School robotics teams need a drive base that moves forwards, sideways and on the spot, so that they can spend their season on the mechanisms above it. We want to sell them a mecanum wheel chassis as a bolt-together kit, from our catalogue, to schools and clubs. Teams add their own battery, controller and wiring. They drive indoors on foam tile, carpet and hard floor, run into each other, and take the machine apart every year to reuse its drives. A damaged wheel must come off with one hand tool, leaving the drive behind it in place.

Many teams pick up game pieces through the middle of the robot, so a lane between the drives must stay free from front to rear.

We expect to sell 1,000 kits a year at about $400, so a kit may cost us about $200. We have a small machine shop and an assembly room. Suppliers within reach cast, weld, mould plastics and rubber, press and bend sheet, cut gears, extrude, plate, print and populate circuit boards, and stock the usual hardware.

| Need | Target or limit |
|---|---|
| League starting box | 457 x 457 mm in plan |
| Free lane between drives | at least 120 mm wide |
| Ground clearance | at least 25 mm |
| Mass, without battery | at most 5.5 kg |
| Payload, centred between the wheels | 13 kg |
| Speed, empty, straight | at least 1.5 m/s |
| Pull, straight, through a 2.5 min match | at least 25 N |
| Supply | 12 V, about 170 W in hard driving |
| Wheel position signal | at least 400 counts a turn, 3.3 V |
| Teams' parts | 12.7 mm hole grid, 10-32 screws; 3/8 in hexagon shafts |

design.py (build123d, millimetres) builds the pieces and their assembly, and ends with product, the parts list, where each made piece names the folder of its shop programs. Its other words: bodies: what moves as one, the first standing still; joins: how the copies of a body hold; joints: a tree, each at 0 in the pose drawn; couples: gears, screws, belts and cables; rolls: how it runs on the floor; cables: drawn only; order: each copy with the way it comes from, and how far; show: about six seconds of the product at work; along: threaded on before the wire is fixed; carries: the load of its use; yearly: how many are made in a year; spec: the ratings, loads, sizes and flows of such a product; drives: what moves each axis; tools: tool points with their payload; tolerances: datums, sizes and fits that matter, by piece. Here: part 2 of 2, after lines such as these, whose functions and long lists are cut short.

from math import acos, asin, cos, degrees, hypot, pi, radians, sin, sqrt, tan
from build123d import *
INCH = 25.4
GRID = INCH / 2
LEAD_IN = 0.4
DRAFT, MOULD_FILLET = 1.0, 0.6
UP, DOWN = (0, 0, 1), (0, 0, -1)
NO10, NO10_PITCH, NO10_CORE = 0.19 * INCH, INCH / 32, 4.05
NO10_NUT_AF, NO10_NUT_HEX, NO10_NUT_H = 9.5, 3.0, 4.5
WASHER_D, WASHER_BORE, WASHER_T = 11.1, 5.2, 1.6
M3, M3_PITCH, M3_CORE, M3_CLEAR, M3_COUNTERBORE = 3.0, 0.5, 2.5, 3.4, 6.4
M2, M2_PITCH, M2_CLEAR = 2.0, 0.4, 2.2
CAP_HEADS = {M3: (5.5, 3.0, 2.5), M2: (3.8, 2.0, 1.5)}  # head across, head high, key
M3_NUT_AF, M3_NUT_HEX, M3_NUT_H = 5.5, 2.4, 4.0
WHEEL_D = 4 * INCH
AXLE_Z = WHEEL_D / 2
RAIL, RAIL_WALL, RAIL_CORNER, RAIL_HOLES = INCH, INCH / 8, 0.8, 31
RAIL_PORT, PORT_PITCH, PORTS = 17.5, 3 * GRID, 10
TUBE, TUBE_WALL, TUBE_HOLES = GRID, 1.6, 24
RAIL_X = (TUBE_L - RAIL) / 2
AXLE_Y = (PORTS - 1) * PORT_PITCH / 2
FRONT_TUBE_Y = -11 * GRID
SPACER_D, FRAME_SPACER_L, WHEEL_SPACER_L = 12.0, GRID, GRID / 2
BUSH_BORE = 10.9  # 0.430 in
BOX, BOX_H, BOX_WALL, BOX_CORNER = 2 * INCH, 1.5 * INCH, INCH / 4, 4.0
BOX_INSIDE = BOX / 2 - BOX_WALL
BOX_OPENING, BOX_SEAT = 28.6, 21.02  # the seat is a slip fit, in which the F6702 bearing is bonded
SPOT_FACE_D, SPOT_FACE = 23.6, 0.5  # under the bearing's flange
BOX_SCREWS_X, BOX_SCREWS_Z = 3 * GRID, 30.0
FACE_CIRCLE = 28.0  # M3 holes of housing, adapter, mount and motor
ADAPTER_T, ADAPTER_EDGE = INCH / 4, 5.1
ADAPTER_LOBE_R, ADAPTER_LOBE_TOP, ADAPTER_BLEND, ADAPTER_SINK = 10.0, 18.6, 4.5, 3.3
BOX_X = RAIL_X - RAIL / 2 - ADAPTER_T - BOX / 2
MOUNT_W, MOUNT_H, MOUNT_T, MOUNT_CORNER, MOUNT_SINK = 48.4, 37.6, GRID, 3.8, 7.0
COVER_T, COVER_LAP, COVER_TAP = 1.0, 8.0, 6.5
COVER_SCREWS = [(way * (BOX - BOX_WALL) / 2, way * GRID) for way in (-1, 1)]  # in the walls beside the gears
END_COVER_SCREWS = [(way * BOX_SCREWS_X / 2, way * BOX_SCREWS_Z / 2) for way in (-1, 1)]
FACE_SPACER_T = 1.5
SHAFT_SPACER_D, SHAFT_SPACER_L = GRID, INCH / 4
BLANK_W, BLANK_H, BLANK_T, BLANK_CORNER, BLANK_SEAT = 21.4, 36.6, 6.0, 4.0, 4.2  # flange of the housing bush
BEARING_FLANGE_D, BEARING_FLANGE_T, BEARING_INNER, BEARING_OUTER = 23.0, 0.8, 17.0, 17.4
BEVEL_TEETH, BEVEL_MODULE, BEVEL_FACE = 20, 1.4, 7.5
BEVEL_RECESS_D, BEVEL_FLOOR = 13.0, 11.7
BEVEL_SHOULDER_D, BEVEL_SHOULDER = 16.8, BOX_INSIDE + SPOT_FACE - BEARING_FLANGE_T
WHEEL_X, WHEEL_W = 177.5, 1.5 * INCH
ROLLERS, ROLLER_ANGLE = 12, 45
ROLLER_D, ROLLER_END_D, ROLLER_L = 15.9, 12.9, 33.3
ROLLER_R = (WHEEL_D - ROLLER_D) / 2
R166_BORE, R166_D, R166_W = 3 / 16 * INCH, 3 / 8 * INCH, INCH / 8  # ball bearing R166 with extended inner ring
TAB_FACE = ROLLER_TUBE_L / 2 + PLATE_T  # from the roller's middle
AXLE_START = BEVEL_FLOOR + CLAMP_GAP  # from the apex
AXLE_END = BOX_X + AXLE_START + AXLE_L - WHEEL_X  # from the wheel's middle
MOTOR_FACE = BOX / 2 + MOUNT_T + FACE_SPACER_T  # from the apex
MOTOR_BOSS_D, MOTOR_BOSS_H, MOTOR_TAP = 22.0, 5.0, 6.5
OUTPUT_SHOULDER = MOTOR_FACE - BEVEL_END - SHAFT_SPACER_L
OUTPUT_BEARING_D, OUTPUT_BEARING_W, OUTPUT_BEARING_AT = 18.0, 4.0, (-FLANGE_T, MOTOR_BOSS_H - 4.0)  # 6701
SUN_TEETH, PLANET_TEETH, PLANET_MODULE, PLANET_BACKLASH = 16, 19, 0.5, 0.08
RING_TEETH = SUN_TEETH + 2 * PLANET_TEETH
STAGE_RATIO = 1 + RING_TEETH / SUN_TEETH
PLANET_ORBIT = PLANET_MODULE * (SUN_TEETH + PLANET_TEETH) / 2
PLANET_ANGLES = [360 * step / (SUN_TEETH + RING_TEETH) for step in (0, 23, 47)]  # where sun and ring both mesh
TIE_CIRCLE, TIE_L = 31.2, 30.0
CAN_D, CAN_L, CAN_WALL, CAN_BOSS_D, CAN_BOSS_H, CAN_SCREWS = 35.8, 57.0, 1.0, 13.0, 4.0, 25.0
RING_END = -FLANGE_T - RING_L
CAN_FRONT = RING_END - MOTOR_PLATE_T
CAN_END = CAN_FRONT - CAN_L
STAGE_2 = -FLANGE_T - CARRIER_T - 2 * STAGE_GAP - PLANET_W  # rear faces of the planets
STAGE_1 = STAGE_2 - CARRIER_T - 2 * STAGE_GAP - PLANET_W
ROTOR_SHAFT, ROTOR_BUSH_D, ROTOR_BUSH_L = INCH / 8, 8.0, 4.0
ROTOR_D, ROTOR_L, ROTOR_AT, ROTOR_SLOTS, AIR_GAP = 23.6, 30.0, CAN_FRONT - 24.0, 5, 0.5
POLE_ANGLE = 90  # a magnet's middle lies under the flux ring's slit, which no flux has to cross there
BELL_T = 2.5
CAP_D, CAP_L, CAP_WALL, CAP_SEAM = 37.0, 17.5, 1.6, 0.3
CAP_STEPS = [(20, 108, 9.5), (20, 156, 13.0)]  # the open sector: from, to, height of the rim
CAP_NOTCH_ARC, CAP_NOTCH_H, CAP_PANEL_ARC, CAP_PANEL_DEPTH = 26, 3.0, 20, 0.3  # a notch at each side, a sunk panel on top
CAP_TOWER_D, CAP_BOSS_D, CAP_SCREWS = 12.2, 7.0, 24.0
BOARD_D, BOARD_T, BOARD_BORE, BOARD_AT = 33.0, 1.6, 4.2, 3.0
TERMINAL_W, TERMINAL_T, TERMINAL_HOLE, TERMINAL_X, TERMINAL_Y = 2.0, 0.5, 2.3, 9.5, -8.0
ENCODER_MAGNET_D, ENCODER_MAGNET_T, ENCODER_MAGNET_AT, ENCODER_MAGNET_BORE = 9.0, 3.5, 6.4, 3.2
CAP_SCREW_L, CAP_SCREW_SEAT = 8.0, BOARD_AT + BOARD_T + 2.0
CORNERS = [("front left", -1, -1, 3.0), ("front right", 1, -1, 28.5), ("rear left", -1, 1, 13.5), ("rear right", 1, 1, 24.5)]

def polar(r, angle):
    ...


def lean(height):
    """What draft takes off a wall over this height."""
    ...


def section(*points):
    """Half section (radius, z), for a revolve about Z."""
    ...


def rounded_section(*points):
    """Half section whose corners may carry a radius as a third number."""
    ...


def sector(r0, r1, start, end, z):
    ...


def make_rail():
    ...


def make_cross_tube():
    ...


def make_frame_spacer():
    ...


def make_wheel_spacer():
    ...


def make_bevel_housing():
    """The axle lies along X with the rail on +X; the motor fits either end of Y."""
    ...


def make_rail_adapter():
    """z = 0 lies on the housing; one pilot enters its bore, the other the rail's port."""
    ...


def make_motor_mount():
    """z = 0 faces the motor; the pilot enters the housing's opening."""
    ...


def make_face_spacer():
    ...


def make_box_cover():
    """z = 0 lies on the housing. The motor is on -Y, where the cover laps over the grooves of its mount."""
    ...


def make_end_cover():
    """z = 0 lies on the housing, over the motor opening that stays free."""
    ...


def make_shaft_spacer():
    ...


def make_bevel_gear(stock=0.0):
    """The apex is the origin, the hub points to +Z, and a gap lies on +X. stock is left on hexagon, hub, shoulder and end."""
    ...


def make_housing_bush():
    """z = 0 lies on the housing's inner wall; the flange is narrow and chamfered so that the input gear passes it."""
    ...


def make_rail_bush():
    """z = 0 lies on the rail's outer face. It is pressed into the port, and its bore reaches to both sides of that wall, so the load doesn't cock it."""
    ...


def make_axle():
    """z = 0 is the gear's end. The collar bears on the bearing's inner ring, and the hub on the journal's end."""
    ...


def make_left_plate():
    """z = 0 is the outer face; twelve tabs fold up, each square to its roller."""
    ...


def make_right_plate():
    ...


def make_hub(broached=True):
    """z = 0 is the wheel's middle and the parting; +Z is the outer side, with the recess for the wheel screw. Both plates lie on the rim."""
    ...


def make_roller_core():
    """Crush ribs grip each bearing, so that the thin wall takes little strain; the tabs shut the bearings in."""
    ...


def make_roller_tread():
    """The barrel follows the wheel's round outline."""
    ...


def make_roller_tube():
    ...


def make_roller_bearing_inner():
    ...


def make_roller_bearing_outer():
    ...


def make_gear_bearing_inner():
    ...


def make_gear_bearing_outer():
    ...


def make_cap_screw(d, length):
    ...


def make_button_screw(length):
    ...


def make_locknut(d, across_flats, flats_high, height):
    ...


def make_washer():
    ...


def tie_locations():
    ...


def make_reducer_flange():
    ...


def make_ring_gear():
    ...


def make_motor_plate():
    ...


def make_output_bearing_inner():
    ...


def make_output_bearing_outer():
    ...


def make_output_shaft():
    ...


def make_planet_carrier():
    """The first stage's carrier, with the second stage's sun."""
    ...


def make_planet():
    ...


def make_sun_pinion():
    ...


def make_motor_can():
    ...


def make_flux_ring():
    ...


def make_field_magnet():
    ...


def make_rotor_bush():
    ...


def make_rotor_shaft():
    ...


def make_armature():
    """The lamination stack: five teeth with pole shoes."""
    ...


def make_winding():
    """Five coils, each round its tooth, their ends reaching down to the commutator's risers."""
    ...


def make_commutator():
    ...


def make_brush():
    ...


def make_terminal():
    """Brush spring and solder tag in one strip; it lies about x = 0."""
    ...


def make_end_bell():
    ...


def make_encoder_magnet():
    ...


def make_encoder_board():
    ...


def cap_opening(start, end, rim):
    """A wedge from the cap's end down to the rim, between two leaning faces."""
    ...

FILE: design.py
def make_encoder_cap():
    """z = 0 is the can's end; the rim stays clear of it, so the posts clamp the board. The two sockets stand in the open sector."""
    r, inside, tower = CAP_D / 2, CAP_D / 2 - CAP_WALL, CAP_TOWER_D / 2
    roof, board_top, skirt = CAP_L - CAP_WALL, BOARD_AT + BOARD_T, ENCODER_MAGNET_AT + 0.4
    boss, well = CAP_BOSS_D / 2, CAP_HEADS[M2][0] / 2 + 0.2
    with BuildPart() as post:
        revolve(section((0, board_top), (boss - 0.2, board_top), (boss, CAP_L), (0, CAP_L)), Axis.Z)
    with BuildPart() as screw_room:
        revolve(section((0, 0), (M2_CLEAR / 2, 0), (M2_CLEAR / 2, CAP_SCREW_SEAT), (well, CAP_SCREW_SEAT), (well + 0.2, CAP_L), (0, CAP_L)), Axis.Z)
    with BuildPart() as cap:
        revolve(rounded_section((inside, CAP_SEAM), (r, CAP_SEAM), (r - lean(CAP_L), CAP_L, 1.0), (0, CAP_L), (0, roof), (tower - 1.2, roof, MOULD_FILLET),
                                (tower - 1.1, skirt), (tower - 0.1, skirt), (tower, roof), (inside - lean(roof), roof, MOULD_FILLET)), Axis.Z)
        for step in CAP_STEPS:
            add(cap_opening(*step), mode=Mode.SUBTRACT)
        for side in (0, 180):
            extrude(sector(tower, CAP_D, side - CAP_NOTCH_ARC / 2, side + CAP_NOTCH_ARC / 2, 0), CAP_NOTCH_H, dir=(0, 0, 1), mode=Mode.SUBTRACT)
        floor = r - CAP_PANEL_DEPTH
        panel = section((floor, 0), (CAP_D, 0), (CAP_D, CAP_L), (floor - lean(CAP_L), CAP_L))
        revolve(panel.rotate(Axis.Z, 90 - CAP_PANEL_ARC / 2), Axis.Z, CAP_PANEL_ARC, mode=Mode.SUBTRACT)
        with BuildSketch(Plane.XY.offset(roof)):
            with GridLocations(CAP_SCREWS / 2 + inside + boss, 0, 2, 1):
                Rectangle(2 * CAP_WALL, CAP_WALL)  # ribs tie the posts to the wall
        extrude(amount=board_top - roof, taper=DRAFT)
        with GridLocations(CAP_SCREWS, 0, 2, 1):
            add(post.part)
            add(screw_room.part, mode=Mode.SUBTRACT)
    return cap.part


# ---------------------------------------------------------------- where things stand

FLIP = Rot(180, 0, 0)


def up(z):
    return Pos(0, 0, z)


def spin(angle):
    return Rot(0, 0, angle)


def heading(place, way=(0, 0, 1)):
    """A direction of a placed frame, in the product's coordinates."""
    return (place * Pos(*way)).position - place.position


class Corner:
    """The frames of one drive corner."""

    def __init__(self, index, name, side, end, turn):
        self.index, self.name, self.side, self.end = index, name, side, end
        self.hand = -side * end  # the top rollers point to the robot's middle
        self.apex = Vector(side * BOX_X, end * AXLE_Y, AXLE_Z)
        self.box = Plane(self.apex, x_dir=UP, z_dir=(side, 0, 0)).location  # Z runs out along the axle
        self.axle = self.box * spin(side * turn)
        self.wheel = self.axle * up(WHEEL_X - BOX_X)
        self.rollers = [self.wheel * spin(360 * k / ROLLERS) * Pos(ROLLER_R, 0, 0) * Rot(-self.hand * ROLLER_ANGLE, 0, 0) for k in range(ROLLERS)]
        self.motor = Plane(self.apex, x_dir=(-end, 0, 0), z_dir=(0, end, 0)).location * up(-MOTOR_FACE)  # Z runs to the box, Y is up
        self.rear = self.motor * up(CAN_END) * Rot(0, 180, 0)
        self.free_end = self.motor * up(MOTOR_FACE + BOX / 2)  # the housing's unused motor face
        self.covers = [Pos(self.apex) * spin(90 - 90 * end) * Rot(0, turn, 0) * up(BOX_H / 2) for turn in (0, 180)]  # above and below
        self.output_turn = side * turn + 180 / BEVEL_TEETH  # a tooth meets a gap
        self.output, self.carrier, self.rotor = (self.motor * spin(self.output_turn * STAGE_RATIO ** k) for k in range(3))
        self.planets = [self.planet(stage, self.output_turn * ratio + angle) for stage, ratio in ((STAGE_1, STAGE_RATIO), (STAGE_2, 1)) for angle in PLANET_ANGLES]

    def planet(self, stage, orbit):
        return self.motor * spin(orbit) * Pos(PLANET_ORBIT, 0, stage) * spin(-orbit * RING_TEETH / PLANET_TEETH)

    def copies(self, piece, each=1):
        """The names of this corner's copies of a piece."""
        return [f"{piece}-{self.index * each + k + 1}" for k in range(each)]

    def copy(self, piece):
        return self.copies(piece)[0]


corners = [Corner(index, *corner) for index, corner in enumerate(CORNERS)]
rollers = [place for c in corners for place in c.rollers]
roller_bearings = [place * up(way * (ROLLER_L - R166_W) / 2) for place in rollers for way in (-1, 1)]
RAIL_TOP = AXLE_Z + RAIL / 2
TUBE_SCREWS_X = [side * (RAIL_X + way * GRID / 2) for side in (-1, 1) for way in (-1, 1)]
FACE_SCREWS = PolarLocations(FACE_CIRCLE / 2, 4).local_locations

if __name__ == "__main__":
    rail, cross_tube, frame_spacer, wheel_spacer = make_rail(), make_cross_tube(), make_frame_spacer(), make_wheel_spacer()
    housing, adapter, mount, face_spacer = make_bevel_housing(), make_rail_adapter(), make_motor_mount(), make_face_spacer()
    shaft_spacer, bevel_gear, housing_bush, rail_bush, axle = make_shaft_spacer(), make_bevel_gear(), make_housing_bush(), make_rail_bush(), make_axle()
    left_plate, right_plate, hub = make_left_plate(), make_right_plate(), make_hub()
    box_cover, end_cover, cover_screw = make_box_cover(), make_end_cover(), make_button_screw(6)
    core, tread, roller_tube = make_roller_core(), make_roller_tread(), make_roller_tube()
    roller_inner, roller_outer = make_roller_bearing_inner(), make_roller_bearing_outer()
    gear_inner, gear_outer = make_gear_bearing_inner(), make_gear_bearing_outer()
    flange, ring_gear, motor_plate = make_reducer_flange(), make_ring_gear(), make_motor_plate()
    output_inner, output_outer = make_output_bearing_inner(), make_output_bearing_outer()
    output_shaft, carrier, planet, sun = make_output_shaft(), make_planet_carrier(), make_planet(), make_sun_pinion()
    can, flux_ring, field_magnet, rotor_bush, end_bell = make_motor_can(), make_flux_ring(), make_field_magnet(), make_rotor_bush(), make_end_bell()
    rotor_shaft, armature, winding, commutator = make_rotor_shaft(), make_armature(), make_winding(), make_commutator()
    brush, terminal, encoder_magnet, board, cap = make_brush(), make_terminal(), make_encoder_magnet(), make_encoder_board(), make_encoder_cap()
    no10 = {inches: make_cap_screw(NO10, inches * INCH) for inches in (0.25, 0.5, 0.75, 1.25, 1.75, 2.25)}
    m3 = {length: make_cap_screw(M3, length) for length in (4, 8, 12, 45)}
    tie_screw, cap_screw, bush_screw, washer = make_cap_screw(M2, TIE_L), make_cap_screw(M2, CAP_SCREW_L), make_button_screw(10), make_washer()
    frame_nut, roller_nut = make_locknut(NO10, NO10_NUT_AF, NO10_NUT_HEX, NO10_NUT_H), make_locknut(M3, M3_NUT_AF, M3_NUT_HEX, M3_NUT_H)

    assembly = Compound(children=[
        *[Pos(side * RAIL_X, 0, AXLE_Z) * spin(90) * rail for side in (-1, 1)],  # Rail
        Pos(0, FRONT_TUBE_Y, RAIL_TOP + FRAME_SPACER_L + TUBE / 2) * cross_tube,  # Cross tube-1
        Pos(0, 0, RAIL_TOP + TUBE / 2) * cross_tube,  # Cross tube-2
        *[Pos(x, FRONT_TUBE_Y, RAIL_TOP) * frame_spacer for x in TUBE_SCREWS_X],  # Frame spacer
        *[Pos(x, FRONT_TUBE_Y, RAIL_TOP + FRAME_SPACER_L + TUBE) * no10[2.25] for x in TUBE_SCREWS_X],  # Front tube screw
        *[Pos(x, 0, RAIL_TOP + TUBE) * no10[1.75] for x in TUBE_SCREWS_X],  # Middle tube screw
        *[Pos(x, y, RAIL_TOP - RAIL) * FLIP * frame_nut for y in (FRONT_TUBE_Y, 0) for x in TUBE_SCREWS_X],  # Frame locknut
        *[Pos(c.apex) * spin(90 - 90 * c.side) * housing for c in corners],  # Bevel housing
        *[c.box * up(BOX / 2) * spin(90) * adapter for c in corners],  # Rail adapter
        *[c.box * at * up(BOX / 2 + ADAPTER_T - ADAPTER_SINK) * m3[8] for c in corners for at in FACE_SCREWS],  # Adapter screw, thread lock
        *[c.box * at * up(RAIL_X + RAIL / 2 - BOX_X) * no10[1.25] for c in corners for at in GridLocations(GRID, PORT_PITCH, 2, 2).local_locations],  # Rail screw
        *[c.box * up(-BOX_INSIDE) * housing_bush for c in corners],  # Housing bush
        *[c.box * Pos(way * FACE_CIRCLE / 2, 0, BLANK_SEAT - BOX_INSIDE) * bush_screw for c in corners for way in (-1, 1)],  # Bush screw, thread lock
        *[c.box * up(BEVEL_SHOULDER) * gear_outer for c in corners],  # Gear bearing outer ring
        *[c.box * up(BEVEL_SHOULDER) * gear_inner for c in corners],  # Gear bearing inner ring
        *[place * bevel_gear for c in corners for place in (c.axle, c.output * up(MOTOR_FACE) * FLIP)],  # Bevel gear
        *[c.output * up(OUTPUT_SHOULDER) * shaft_spacer for c in corners],  # Shaft spacer
        *[c.motor * up(FACE_SPACER_T) * mount for c in corners],  # Motor mount
        *[c.motor * face_spacer for c in corners],  # Face spacer
        *[c.motor * at * up(FACE_SPACER_T + MOUNT_T - MOUNT_SINK) * m3[12] for c in corners for at in FACE_SCREWS],  # Motor screw, thread lock
        *[c.motor * at * up(FACE_SPACER_T) * FLIP * no10[0.75] for c in corners for at in GridLocations(BOX_SCREWS_X, BOX_SCREWS_Z, 2, 2).local_locations],  # Mount screw
        *[place * box_cover for c in corners for place in c.covers],  # Box cover
        *[place * Pos(x, y, COVER_T) * cover_screw for c in corners for place in c.covers for x, y in COVER_SCREWS],  # Cover screw, thread lock
        *[c.free_end * end_cover for c in corners],  # End cover
        *[c.free_end * Pos(x, y, COVER_T) * no10[0.25] for c in corners for x, y in END_COVER_SCREWS],  # End cover screw
        *[c.box * up(RAIL_X + RAIL / 2 - BOX_X) * rail_bush for c in corners],  # Rail bush
        *[c.axle * up(AXLE_START) * axle for c in corners],  # Axle
        *[place * washer for c in corners for place in (c.axle * up(BEVEL_FLOOR) * FLIP, c.wheel * up(AXLE_END + WHEEL_SPACER_L))],  # Axle washer
        *[c.axle * up(BEVEL_FLOOR - WASHER_T) * FLIP * no10[0.5] for c in corners],  # Gear screw
        *[c.wheel * up(AXLE_END) * wheel_spacer for c in corners],  # Wheel spacer
        *[c.wheel * up(AXLE_END + WHEEL_SPACER_L + WASHER_T) * no10[0.75] for c in corners],  # Wheel screw
        *[c.wheel * hub for c in corners],  # Hub
        *[c.wheel * face * up(-WHEEL_W / 2) * left_plate for c in corners if c.hand < 0 for face in (up(0), FLIP)],  # Left wheel plate
        *[c.wheel * face * up(-WHEEL_W / 2) * right_plate for c in corners if c.hand > 0 for face in (up(0), FLIP)],  # Right wheel plate
        *[place * tread for place in rollers],  # Roller tread
        *[place * core for place in rollers],  # Roller core
        *[place * roller_tube for place in rollers],  # Roller tube
        *[place * roller_outer for place in roller_bearings],  # Roller bearing outer ring
        *[place * roller_inner for place in roller_bearings],  # Roller bearing inner ring
        *[place * up(TAB_FACE) * m3[45] for place in rollers],  # Roller screw
        *[place * FLIP * up(TAB_FACE) * roller_nut for place in rollers],  # Roller locknut
        *[c.motor * flange for c in corners],  # Reducer flange
        *[c.motor * ring_gear for c in corners],  # Ring gear
        *[c.motor * motor_plate for c in corners],  # Motor plate
        *[c.motor * at * up(CAN_FRONT + CAP_HEADS[M2][1] + 0.2) * FLIP * tie_screw for c in corners for at in tie_locations().local_locations],  # Reducer tie screw
        *[c.motor * Pos(0, way * CAN_SCREWS / 2, RING_END - CAP_HEADS[M3][1]) * m3[4] for c in corners for way in (-1, 1)],  # Can screw
        *[c.motor * up(z) * output_outer for c in corners for z in OUTPUT_BEARING_AT],  # Output bearing outer ring
        *[c.motor * up(z) * output_inner for c in corners for z in OUTPUT_BEARING_AT],  # Output bearing inner ring
        *[c.output * output_shaft for c in corners],  # Output shaft
        *[c.carrier * carrier for c in corners],  # Planet carrier
        *[place * planet for c in corners for place in c.planets],  # Planet gear
        *[c.rotor * sun for c in corners],  # Sun pinion
        *[c.motor * can for c in corners],  # Motor can
        *[c.motor * flux_ring for c in corners],  # Flux ring
        *[c.motor * spin(POLE_ANGLE + angle) * field_magnet for c in corners for angle in (0, 180)],  # Field magnet
        *[c.motor * up(z) * rotor_bush for c in corners for z in (CAN_FRONT + CAN_BOSS_H - ROTOR_BUSH_L, CAN_END)],  # Rotor bush
        *[c.motor * end_bell for c in corners],  # End bell
        *[c.motor * spin(angle) * brush for c in corners for angle in (0, 180)],  # Carbon brush
        *[c.motor * Pos(way * TERMINAL_X, 0, 0) * terminal for c in corners for way in (1, -1)],  # Motor terminal
        *[c.rotor * rotor_shaft for c in corners],  # Rotor shaft
        *[c.rotor * armature for c in corners],  # Armature
        *[c.rotor * winding for c in corners],  # Winding
        *[c.rotor * commutator for c in corners],  # Commutator
        *[c.rear * encoder_magnet for c in corners],  # Encoder magnet
        *[c.rear * up(BOARD_AT) * board for c in corners],  # Encoder board
        *[c.rear * cap for c in corners],  # Encoder cap
        *[c.rear * Pos(way * CAP_SCREWS / 2, 0, CAP_SCREW_SEAT) * cap_screw for c in corners for way in (-1, 1)],  # Cap screw
    ])

# ---------------------------------------------------------------- product

GEARMOTOR = "planetary gearmotor 36 mm 19.1:1, brushed DC motor 555, 12 V 14 W 6600 rpm, 1.2 N m and 11.5 A at stall, 3/8 in hex output, tail shaft for the encoder"
ROLLER_BEARING = "shielded ball bearing R166ZZ-EE 3/16 x 3/8 in, extended inner ring"
GEAR_BEARING = "flanged ball bearing F6702ZZ 15x21x4"


def made(folder, material, finish, **more):
    return {"folder": folder, "material": material, "finish": finish, **more}


def thread(male, d, pitch, start, end):
    return {"male": male, "d": d, "pitch": pitch, "from": start, "to": end}


def no10_screw(inches, note=""):
    return {"bought": f"socket cap screw 10-32 x {inches} in, zinc plated{note}", "material": "steel", "finish": "zinc steel",
            "threads": [thread(True, NO10, NO10_PITCH, [0, 0, 0], [0, 0, -inches * INCH])]}


def motor_part(material, finish, grams, **more):
    return {"bought": GEARMOTOR, "material": material, "finish": finish, "grams": grams, **more}


pieces = {
    "Rail": made("rail", "aluminium 6061-T6", "aluminium"),
    "Cross tube": made("cross_tube", "aluminium 6061-T6", "aluminium"),
    "Bevel housing": made("bevel_housing", "aluminium 6061-T6", "aluminium"),
    "Rail adapter": made("rail_adapter", "aluminium 6061-T6", "aluminium"),
    "Motor mount": made("motor_mount", "aluminium 6061-T6", "#55565a anodised aluminium"),
    "Face spacer": made("face_spacer", "aluminium 5052-H32", "aluminium"),
    "Box cover": made("box_cover", "aluminium 5052-H32", "aluminium"),
    "End cover": made("end_cover", "aluminium 5052-H32", "aluminium"),
    "Shaft spacer": made("shaft_spacer", "aluminium 6061-T6", "aluminium"),
    "Bevel gear": made("bevel_gear", "alloy steel 42CrMo4", "steel"),
    "Housing bush": made("housing_bush", "acetal (POM)", "black plastic"),
    "Rail bush": made("rail_bush", "acetal (POM)", "black plastic"),
    "Axle": made("axle", "aluminium 7075-T6", "#6b6b68 anodised aluminium"),
    "Hub": made("hub", "PC", "black plastic"),
    "Left wheel plate": made("left_plate", "steel DC01", "zinc steel"),
    "Right wheel plate": made("right_plate", "steel DC01", "zinc steel"),
    "Roller core": made("roller_core", "PC", "black plastic"),
    "Roller tread": made("roller_tread", "TPU", "#2b2b2b rubber"),
    "Roller tube": made("roller_tube", "brass C360", "brass"),
    "Encoder board": made("encoder_board", "FR4", "black plastic"),
    "Encoder cap": made("encoder_cap", "PC", "black plastic"),
    "Front tube screw": no10_screw(2.25),
    "Middle tube screw": no10_screw(1.75),
    "Rail screw": no10_screw(1.25, ", thread lock patch"),
    "Mount screw": no10_screw(0.75, ", thread lock patch"),
    "Wheel screw": no10_screw(0.75, ", thread lock patch"),
    "Gear screw": no10_screw(0.5, ", thread lock patch"),
    "End cover screw": no10_screw(0.25, ", thread lock patch"),
    "Frame locknut": {"bought": "thin nylon-insert locknut 10-32", "material": "steel", "finish": "zinc steel",
                      "threads": [thread(False, NO10, NO10_PITCH, [0, 0, 0], [0, 0, NO10_NUT_H])]},
    "Frame spacer": {"bought": "round nylon spacer for No. 10, 12 x 12.7", "material": "PA6", "finish": "#e8e8e4 plastic"},
    "Wheel spacer": {"bought": "round aluminium spacer for No. 10, 12 x 6.35, black anodised", "material": "aluminium 6061-T6", "finish": "#202020 anodised aluminium"},
    "Axle washer": {"bought": "flat washer No. 10, AN960-10", "material": "steel", "finish": "zinc steel"},
    "Adapter screw, thread lock": {"bought": "ISO4762 M3x8", "finish": "zinc steel"},
    "Bush screw, thread lock": {"bought": "ISO7380 M3x10", "finish": "zinc steel"},
    "Cover screw, thread lock": {"bought": "ISO7380 M3x6", "finish": "zinc steel"},
    "Motor screw, thread lock": {"bought": "ISO4762 M3x12", "finish": "zinc steel"},
    "Roller screw": {"bought": "ISO4762 M3x45", "finish": "zinc steel"},
    "Roller locknut": {"bought": "ISO10511 M3", "finish": "zinc steel"},
    "Cap screw": {"bought": "ISO4762 M2x8", "finish": "blackened steel"},
    "Roller bearing inner ring": {"bought": ROLLER_BEARING, "material": "steel", "finish": "steel", "grams": 0.3},
    "Roller bearing outer ring": {"bought": ROLLER_BEARING, "material": "steel", "finish": "steel", "grams": 0.6},
    "Gear bearing inner ring": {"bought": GEAR_BEARING, "material": "steel", "finish": "steel", "grams": 1.4},
    "Gear bearing outer ring": {"bought": GEAR_BEARING, "material": "steel", "finish": "steel", "grams": 2.4},
    "Encoder magnet": {"bought": "encoder ring magnet 9 x 3.2 x 3.5, 14 poles, bonded ferrite", "material": "ferrite", "finish": "dark grey plastic", "grams": 0.7},
    "Reducer flange": motor_part("zinc", "zinc steel", 42, threads=[thread(False, M3, M3_PITCH, [*polar(FACE_CIRCLE / 2, a), 0], [*polar(FACE_CIRCLE / 2, a), -MOTOR_TAP]) for a in range(0, 360, 90)]),
    "Ring gear": motor_part("steel", "blackened steel", 66),
    "Motor plate": motor_part("zinc", "zinc steel", 25),
    "Reducer tie screw": motor_part("steel", "zinc steel", 0.8),
    "Can screw": motor_part("steel", "zinc steel", 0.7),
    "Output bearing outer ring": motor_part("steel", "steel", 2),
    "Output bearing inner ring": motor_part("steel", "steel", 1),
    "Output shaft": motor_part("steel", "steel", 40),
    "Planet carrier": motor_part("steel", "steel", 16),
    "Planet gear": motor_part("steel", "steel", 3),
    "Sun pinion": motor_part("brass", "brass", 2),
    "Motor can": motor_part("steel", "zinc steel", 60),
    "Flux ring": motor_part("steel", "#b9babc paint", 32),
    "Field magnet": motor_part("ferrite", "dark grey plastic", 24),
    "Rotor bush": motor_part("bronze", "bronze", 1),
    "End bell": motor_part("PA6-GF30", "black plastic", 3, threads=[thread(False, M2, M2_PITCH, [x, 0, CAN_END - BOARD_AT], [x, 0, CAN_END + BELL_T]) for x in (-CAP_SCREWS / 2, CAP_SCREWS / 2)]),
    "Carbon brush": motor_part("graphite", "black plastic", 0.2),
    "Motor terminal": motor_part("phosphor bronze", "bronze", 0.3),
    "Rotor shaft": motor_part("steel", "steel", 5),
    "Armature": motor_part("steel", "steel", 45),
    "Winding": motor_part("copper", "copper", 25),
    "Commutator": motor_part("copper", "copper", 3),
}

bodies, joints, couples, joins, drives = {"frame": []}, [], [], [], []
X_AXIS = (1, 0, 0)


def hinge(name, on, place, copies, axis=None):
    bodies[name] = copies
    joints.append({"name": name, "type": "hinge", "on": on, "moves": name, "at": place.position, "axis": axis or heading(place)})


def put(copies, way=None, travel=30, **more):
    step = {"put": [copies] if isinstance(copies, str) else copies, **more}
    return step if way is None else {**step, "from": way, "travel": travel}


def wheel_plates(c):
    """The inner and the outer plate."""
    first = 2 * sum(other.hand == c.hand for other in corners[:c.index])
    return [f"{'Right' if c.hand > 0 else 'Left'} wheel plate-{first + k}" for k in (1, 2)]


def gearmotor_parts(c):
    """The copies of one gearmotor, by the body that carries them."""
    def of(*counted):
        return [copy for piece, each in counted for copy in c.copies(piece, each)]
    return {"case": of(("Motor can", 1), ("Flux ring", 1), ("Field magnet", 2), ("Rotor bush", 2), ("End bell", 1), ("Carbon brush", 2),
                       ("Motor terminal", 2), ("Motor plate", 1), ("Can screw", 2), ("Ring gear", 1), ("Reducer tie screw", 4),
                       ("Reducer flange", 1), ("Output bearing outer ring", 2)),
            "output": of(("Output shaft", 1), ("Output bearing inner ring", 2)), "carrier": of(("Planet carrier", 1)), "planets": of(("Planet gear", 6)),
            "rotor": of(("Rotor shaft", 1), ("Armature", 1), ("Winding", 1), ("Commutator", 1), ("Sun pinion", 1))}


def roller_parts(c, k):
    """Tread, core, tube, screw and nut of one roller, and the outer and inner rings of its two bearings."""
    singles = [c.copies(f"Roller {piece}", ROLLERS)[k] for piece in ("tread", "core", "tube", "screw", "locknut")]
    return *singles, *(c.copies(f"Roller bearing {ring} ring", 2 * ROLLERS)[2 * k:2 * k + 2] for ring in ("outer", "inner"))


for c in corners:
    wheel, output, first_carrier, rotor = (f"{c.name} {part}" for part in ("wheel", "motor output", "planet carrier", "rotor"))
    output_gear, input_gear = c.copies("Bevel gear", 2)
    parts = gearmotor_parts(c)
    hinge(wheel, "frame", c.axle, [c.copy("Axle"), output_gear, *wheel_plates(c), *c.copies("Axle washer", 2),
                                   *map(c.copy, ("Hub", "Gear bearing inner ring", "Gear screw", "Wheel spacer", "Wheel screw"))], X_AXIS)
    # The input gear is a close slip fit: the mesh pushes it onto the spacer, and the output gear shuts it in
    hinge(output, "frame", c.motor, [*parts["output"], input_gear, c.copy("Shaft spacer")])
    hinge(first_carrier, "frame", c.motor * up(STAGE_2), parts["carrier"])
    hinge(rotor, "frame", c.motor * up(ROTOR_AT), [*parts["rotor"], c.copy("Encoder magnet")])
    couples += [{"follows": output, "drive": wheel, "ratio": c.side, "between": [input_gear, output_gear]},
                {"follows": first_carrier, "drive": output, "ratio": STAGE_RATIO, "between": [c.copy("Planet carrier"), c.copy("Output shaft")], "unit": True},
                {"follows": rotor, "drive": first_carrier, "ratio": STAGE_RATIO, "between": [c.copy("Sun pinion"), c.copy("Planet carrier")], "unit": True}]
    for k, (place, copy) in enumerate(zip(c.planets, parts["planets"])):
        on, pins = (first_carrier, "Planet carrier") if k < len(PLANET_ANGLES) else (output, "Output shaft")
        hinge(f"{c.name} planet {k + 1}", on, place, [copy])
        couples.append({"follows": f"{c.name} planet {k + 1}", "drive": on, "ratio": -RING_TEETH / PLANET_TEETH, "between": [copy, c.copy(pins)], "unit": True})
    for k, place in enumerate(c.rollers):
        tread_copy, core_copy, tube_copy, screw_copy, nut_copy, outer_rings, inner_rings = roller_parts(c, k)
        hinge(f"{c.name} roller {k + 1}", wheel, place, [tread_copy, core_copy, *outer_rings])
        bodies[wheel] += [tube_copy, screw_copy, nut_copy, *inner_rings]
        joins += [[tread_copy, core_copy, "overmould"], *([ring, core_copy, "press"] for ring in outer_rings)]
    # Retaining compound holds the thin bearing ring and the brittle magnet without straining them
    joins += [[c.copy("Gear bearing outer ring"), c.copy("Bevel housing"), "glue"], [c.copy("Encoder magnet"), c.copy("Rotor shaft"), "glue"],
              [c.copy("Rail bush"), f"Rail-{1 + (c.side > 0)}", "press"],
              *([tag, c.copy("Encoder board"), "solder"] for tag in c.copies("Motor terminal", 2))]
    # At the wheel, behind the bevel mesh, which takes 4 % of the gearmotor's torque. The speed is unloaded; the rated torque leaves 240 rpm.
    # Rated is for a match of 2.5 min (S2: the winding warms by about 65 K), and peak is stall; for good the motor gives about 0.22 N m
    drives.append({"joint": wheel, "by": [c.copy("Motor can"), c.copy("Armature")], "rated": 0.35, "peak": 1.15, "speed": 345 * 6, "brake": False})


def wheel_steps(c):
    out, (inner_plate, outer_plate) = heading(c.box), wheel_plates(c)
    steps = [put(inner_plate), put(c.copy("Hub"), out, 20), put(outer_plate, out, 20)]
    for k, place in enumerate(c.rollers):
        tread_copy, core_copy, tube_copy, screw_copy, nut_copy, outer_rings, inner_rings = roller_parts(c, k)
        along, name = heading(place), f"{c.name} roller {k + 1}"
        steps += [{"group": name, "steps": [put(core_copy), put(tread_copy, in_place="poured"), put([outer_rings[0], inner_rings[0]], -along, 8),
                                            put([outer_rings[1], inner_rings[1]], along, 8), put(tube_copy, along, 36)]},
                  put("@" + name, heading(place, X_AXIS), 20), put(screw_copy, along, 47), put(nut_copy, -along, 8)]
    return steps


def motor_steps(c):
    ahead = heading(c.motor)
    return [put([copy for copies in gearmotor_parts(c).values() for copy in copies]),
            put(c.copy("Encoder board"), -ahead, 15), put(c.copy("Encoder magnet"), -ahead, 8), put(c.copy("Encoder cap"), -ahead, 15),
            put(c.copies("Cap screw", 2), -ahead, 22), put(c.copy("Face spacer"), ahead, 35), put(c.copy("Motor mount"), ahead, 35),
            put(c.copies("Motor screw, thread lock", 4), ahead, 25), put(c.copy("Shaft spacer"), ahead, 25),
            put(c.copies("Bevel gear", 2)[1], ahead, 20)]


def cover_steps(c):
    end_way, covers, screws = heading(c.free_end), c.copies("Box cover", 2), c.copies("Cover screw, thread lock", 4)
    steps = [put(c.copy("End cover"), end_way, 15), put(c.copies("End cover screw", 2), end_way, 15)]
    for k, place in enumerate(c.covers):
        steps += [put(covers[k], heading(place), 15), put(screws[2 * k:2 * k + 2], heading(place), 15)]
    return steps


def gearbox_steps(c):
    """Nothing is pressed inside the box. A straight 2 mm key reaches the bush screws through the opposite wall's M3 holes while
    these are still empty, and the gear screw through the bush. The motor comes next and brings its gear in through the opening; the covers come last."""
    out, ahead, lift = heading(c.box), heading(c.motor), Vector(UP) * BOX_H
    return [put(c.copy("Bevel housing")),
            put([c.copy("Gear bearing outer ring"), c.copy("Gear bearing inner ring")], path=[out * -5, lift]),
            put(c.copy("Housing bush"), path=[out * 8, lift * 1.1]),
            put(c.copies("Bush screw, thread lock", 2)[0], path=[out * 13, lift]),
            put(c.copies("Bush screw, thread lock", 2)[1], path=[out * 13, -lift]),
            put(c.copies("Bevel gear", 2)[0], path=[out * -6, lift]), put(c.copy("Axle"), out, 20),
            put(c.copies("Axle washer", 2)[0], path=[out * -6, lift]), put(c.copy("Gear screw"), -out, 55),
            put(c.copy("Rail adapter"), out, 70), put(c.copies("Adapter screw, thread lock", 4), out, 15),
            {"group": f"{c.name} motor", "steps": motor_steps(c)}, put(f"@{c.name} motor", -ahead, 35), put(c.copies("Mount screw", 4), -ahead, 22),
            *cover_steps(c)]


def side_steps(side):
    steps = [put(f"Rail-{1 + (side > 0)}")]
    for c in (c for c in corners if c.side == side):
        out = heading(c.box)
        steps += [put(c.copy("Rail bush"), out, 15),
                  {"group": f"{c.name} gearbox", "steps": gearbox_steps(c)}, put(f"@{c.name} gearbox", -out, 60), put(c.copies("Rail screw", 4), out, 35),
                  {"group": f"{c.name} wheel", "steps": wheel_steps(c)}, put(f"@{c.name} wheel", out, 30),
                  put(c.copy("Wheel spacer"), out, 20), put(c.copies("Axle washer", 2)[1], out, 15), put(c.copy("Wheel screw"), out, 30)]
    return steps


def numbered(piece, first, last):
    return [f"{piece}-{k}" for k in range(first, last + 1)]


def drive_all(front_left, front_right, rear_left, rear_right):
    return {f"{c.name} wheel": turn for c, turn in zip(corners, (front_left, front_right, rear_left, rear_right))}


# Electrics. The kit is sold unwired; it ends at two sockets on each encoder board.
#   Motor rail: 12 V from the builder's battery, 20 A blade fuse, main switch (the stop) and one H-bridge a motor;
#     3.6 A at the rated torque, 11.5 A at stall. The fuse passes four starting motors, and guards the builder's wiring.
#     Mini-Fit Plus socket J1 (13 A), resettable fuse F1, board copper, motor terminal, brush, commutator, winding.
#     F1 guards each motor: it holds 4 A cold and under 3 A on a hot motor, and cuts a stall off within about 4 s.
#   Encoder rail: 3.3 V, 10 mA from the controller. JST PH socket J2: supply, ground, channels A and B of two Hall latches.
#   There is no brake: the H-bridge shorts the motor.
product = {
    "name": "Mecanum wheel robot chassis kit",
    "yearly": 1000,
    "pieces": pieces,
    "bodies": bodies,
    "joins": joins,
    "joints": joints,
    "couples": couples,
    "drives": drives,
    "cables": [],
    "rolls": {"along": [0, -1, 0], "wheels": [[f"{c.name} wheel", *c.copies("Roller tread", ROLLERS)] for c in corners]},
    "tools": [{"on": "Cross tube-2", "at": [0, 0, RAIL_TOP + TUBE], "payload_kg": 13}],
    "carries": [{"on": ["Cross tube-1", "Cross tube-2"], "newtons": 130}],
    # The faces that set the bevel mesh: with the bought shaft and the sheet spacer they stray 0.15, and the teeth close up at 0.3
    "tolerances": {
        "Bevel housing": {"datums": [[BOX / 2, BOX_INSIDE, 0], [BOX_INSIDE + BOX_WALL / 2, 0, BOX_SEAT / 2], [BOX_INSIDE, BOX / 2, 0]],
                          "features": [{"at": [BOX_INSIDE + SPOT_FACE, 0, BEARING_FLANGE_D / 2], "place": 0.03},
                                       {"at": [BOX_INSIDE + BOX_WALL / 2, 0, BOX_SEAT / 2], "size": [-0.01, 0.01]}]},
        "Motor mount": {"datums": [[BOX_INSIDE, 0, MOUNT_T]], "features": [{"at": [BOX_INSIDE, 0, 0], "place": 0.03}]},
        "Shaft spacer": {"datums": [[BUSH_BORE / 2 + LEAD_IN, 0, 0]], "features": [{"at": [BUSH_BORE / 2 + LEAD_IN, 0, SHAFT_SPACER_L], "place": 0.03}]},
    },
    # Frame and axle screws are drawn to 2 N m above the running torque of locknut or patch: 2 kN, half of what the cross tube's wall bears.
    # The rail bushes and the bevel teeth are greased.
    "order": [
        {"group": "left side", "steps": side_steps(-1)}, put("@left side"),
        put("Cross tube-2", UP, 20), put(numbered("Middle tube screw", 1, 2), UP, 50), put(numbered("Frame locknut", 5, 6), DOWN, 10),
        {"group": "right side", "steps": side_steps(1)}, put("@right side", DOWN, 50),
        put(numbered("Middle tube screw", 3, 4), UP, 50), put(numbered("Frame locknut", 7, 8), DOWN, 10),
        put(numbered("Frame spacer", 1, 4), UP, 20), put("Cross tube-1", UP, 30),
        put(numbered("Front tube screw", 1, 4), UP, 60), put(numbered("Frame locknut", 1, 4), DOWN, 10),
    ],
    "show": [
        {"move": {"roll": 320}, "seconds": 1.5},
        {"move": {"roll": 0}, "seconds": 1.5},
        {"move": drive_all(360, -360, -360, 360), "seconds": 1.5},
        {"move": drive_all(0, 0, 0, 0), "seconds": 1.5},
    ],
    "spec": {"size": [2 * WHEEL_X + WHEEL_W, 2 * AXLE_Y + WHEEL_D, WHEEL_D], "grams": 5050, "volts": 12, "watts": 170},
}
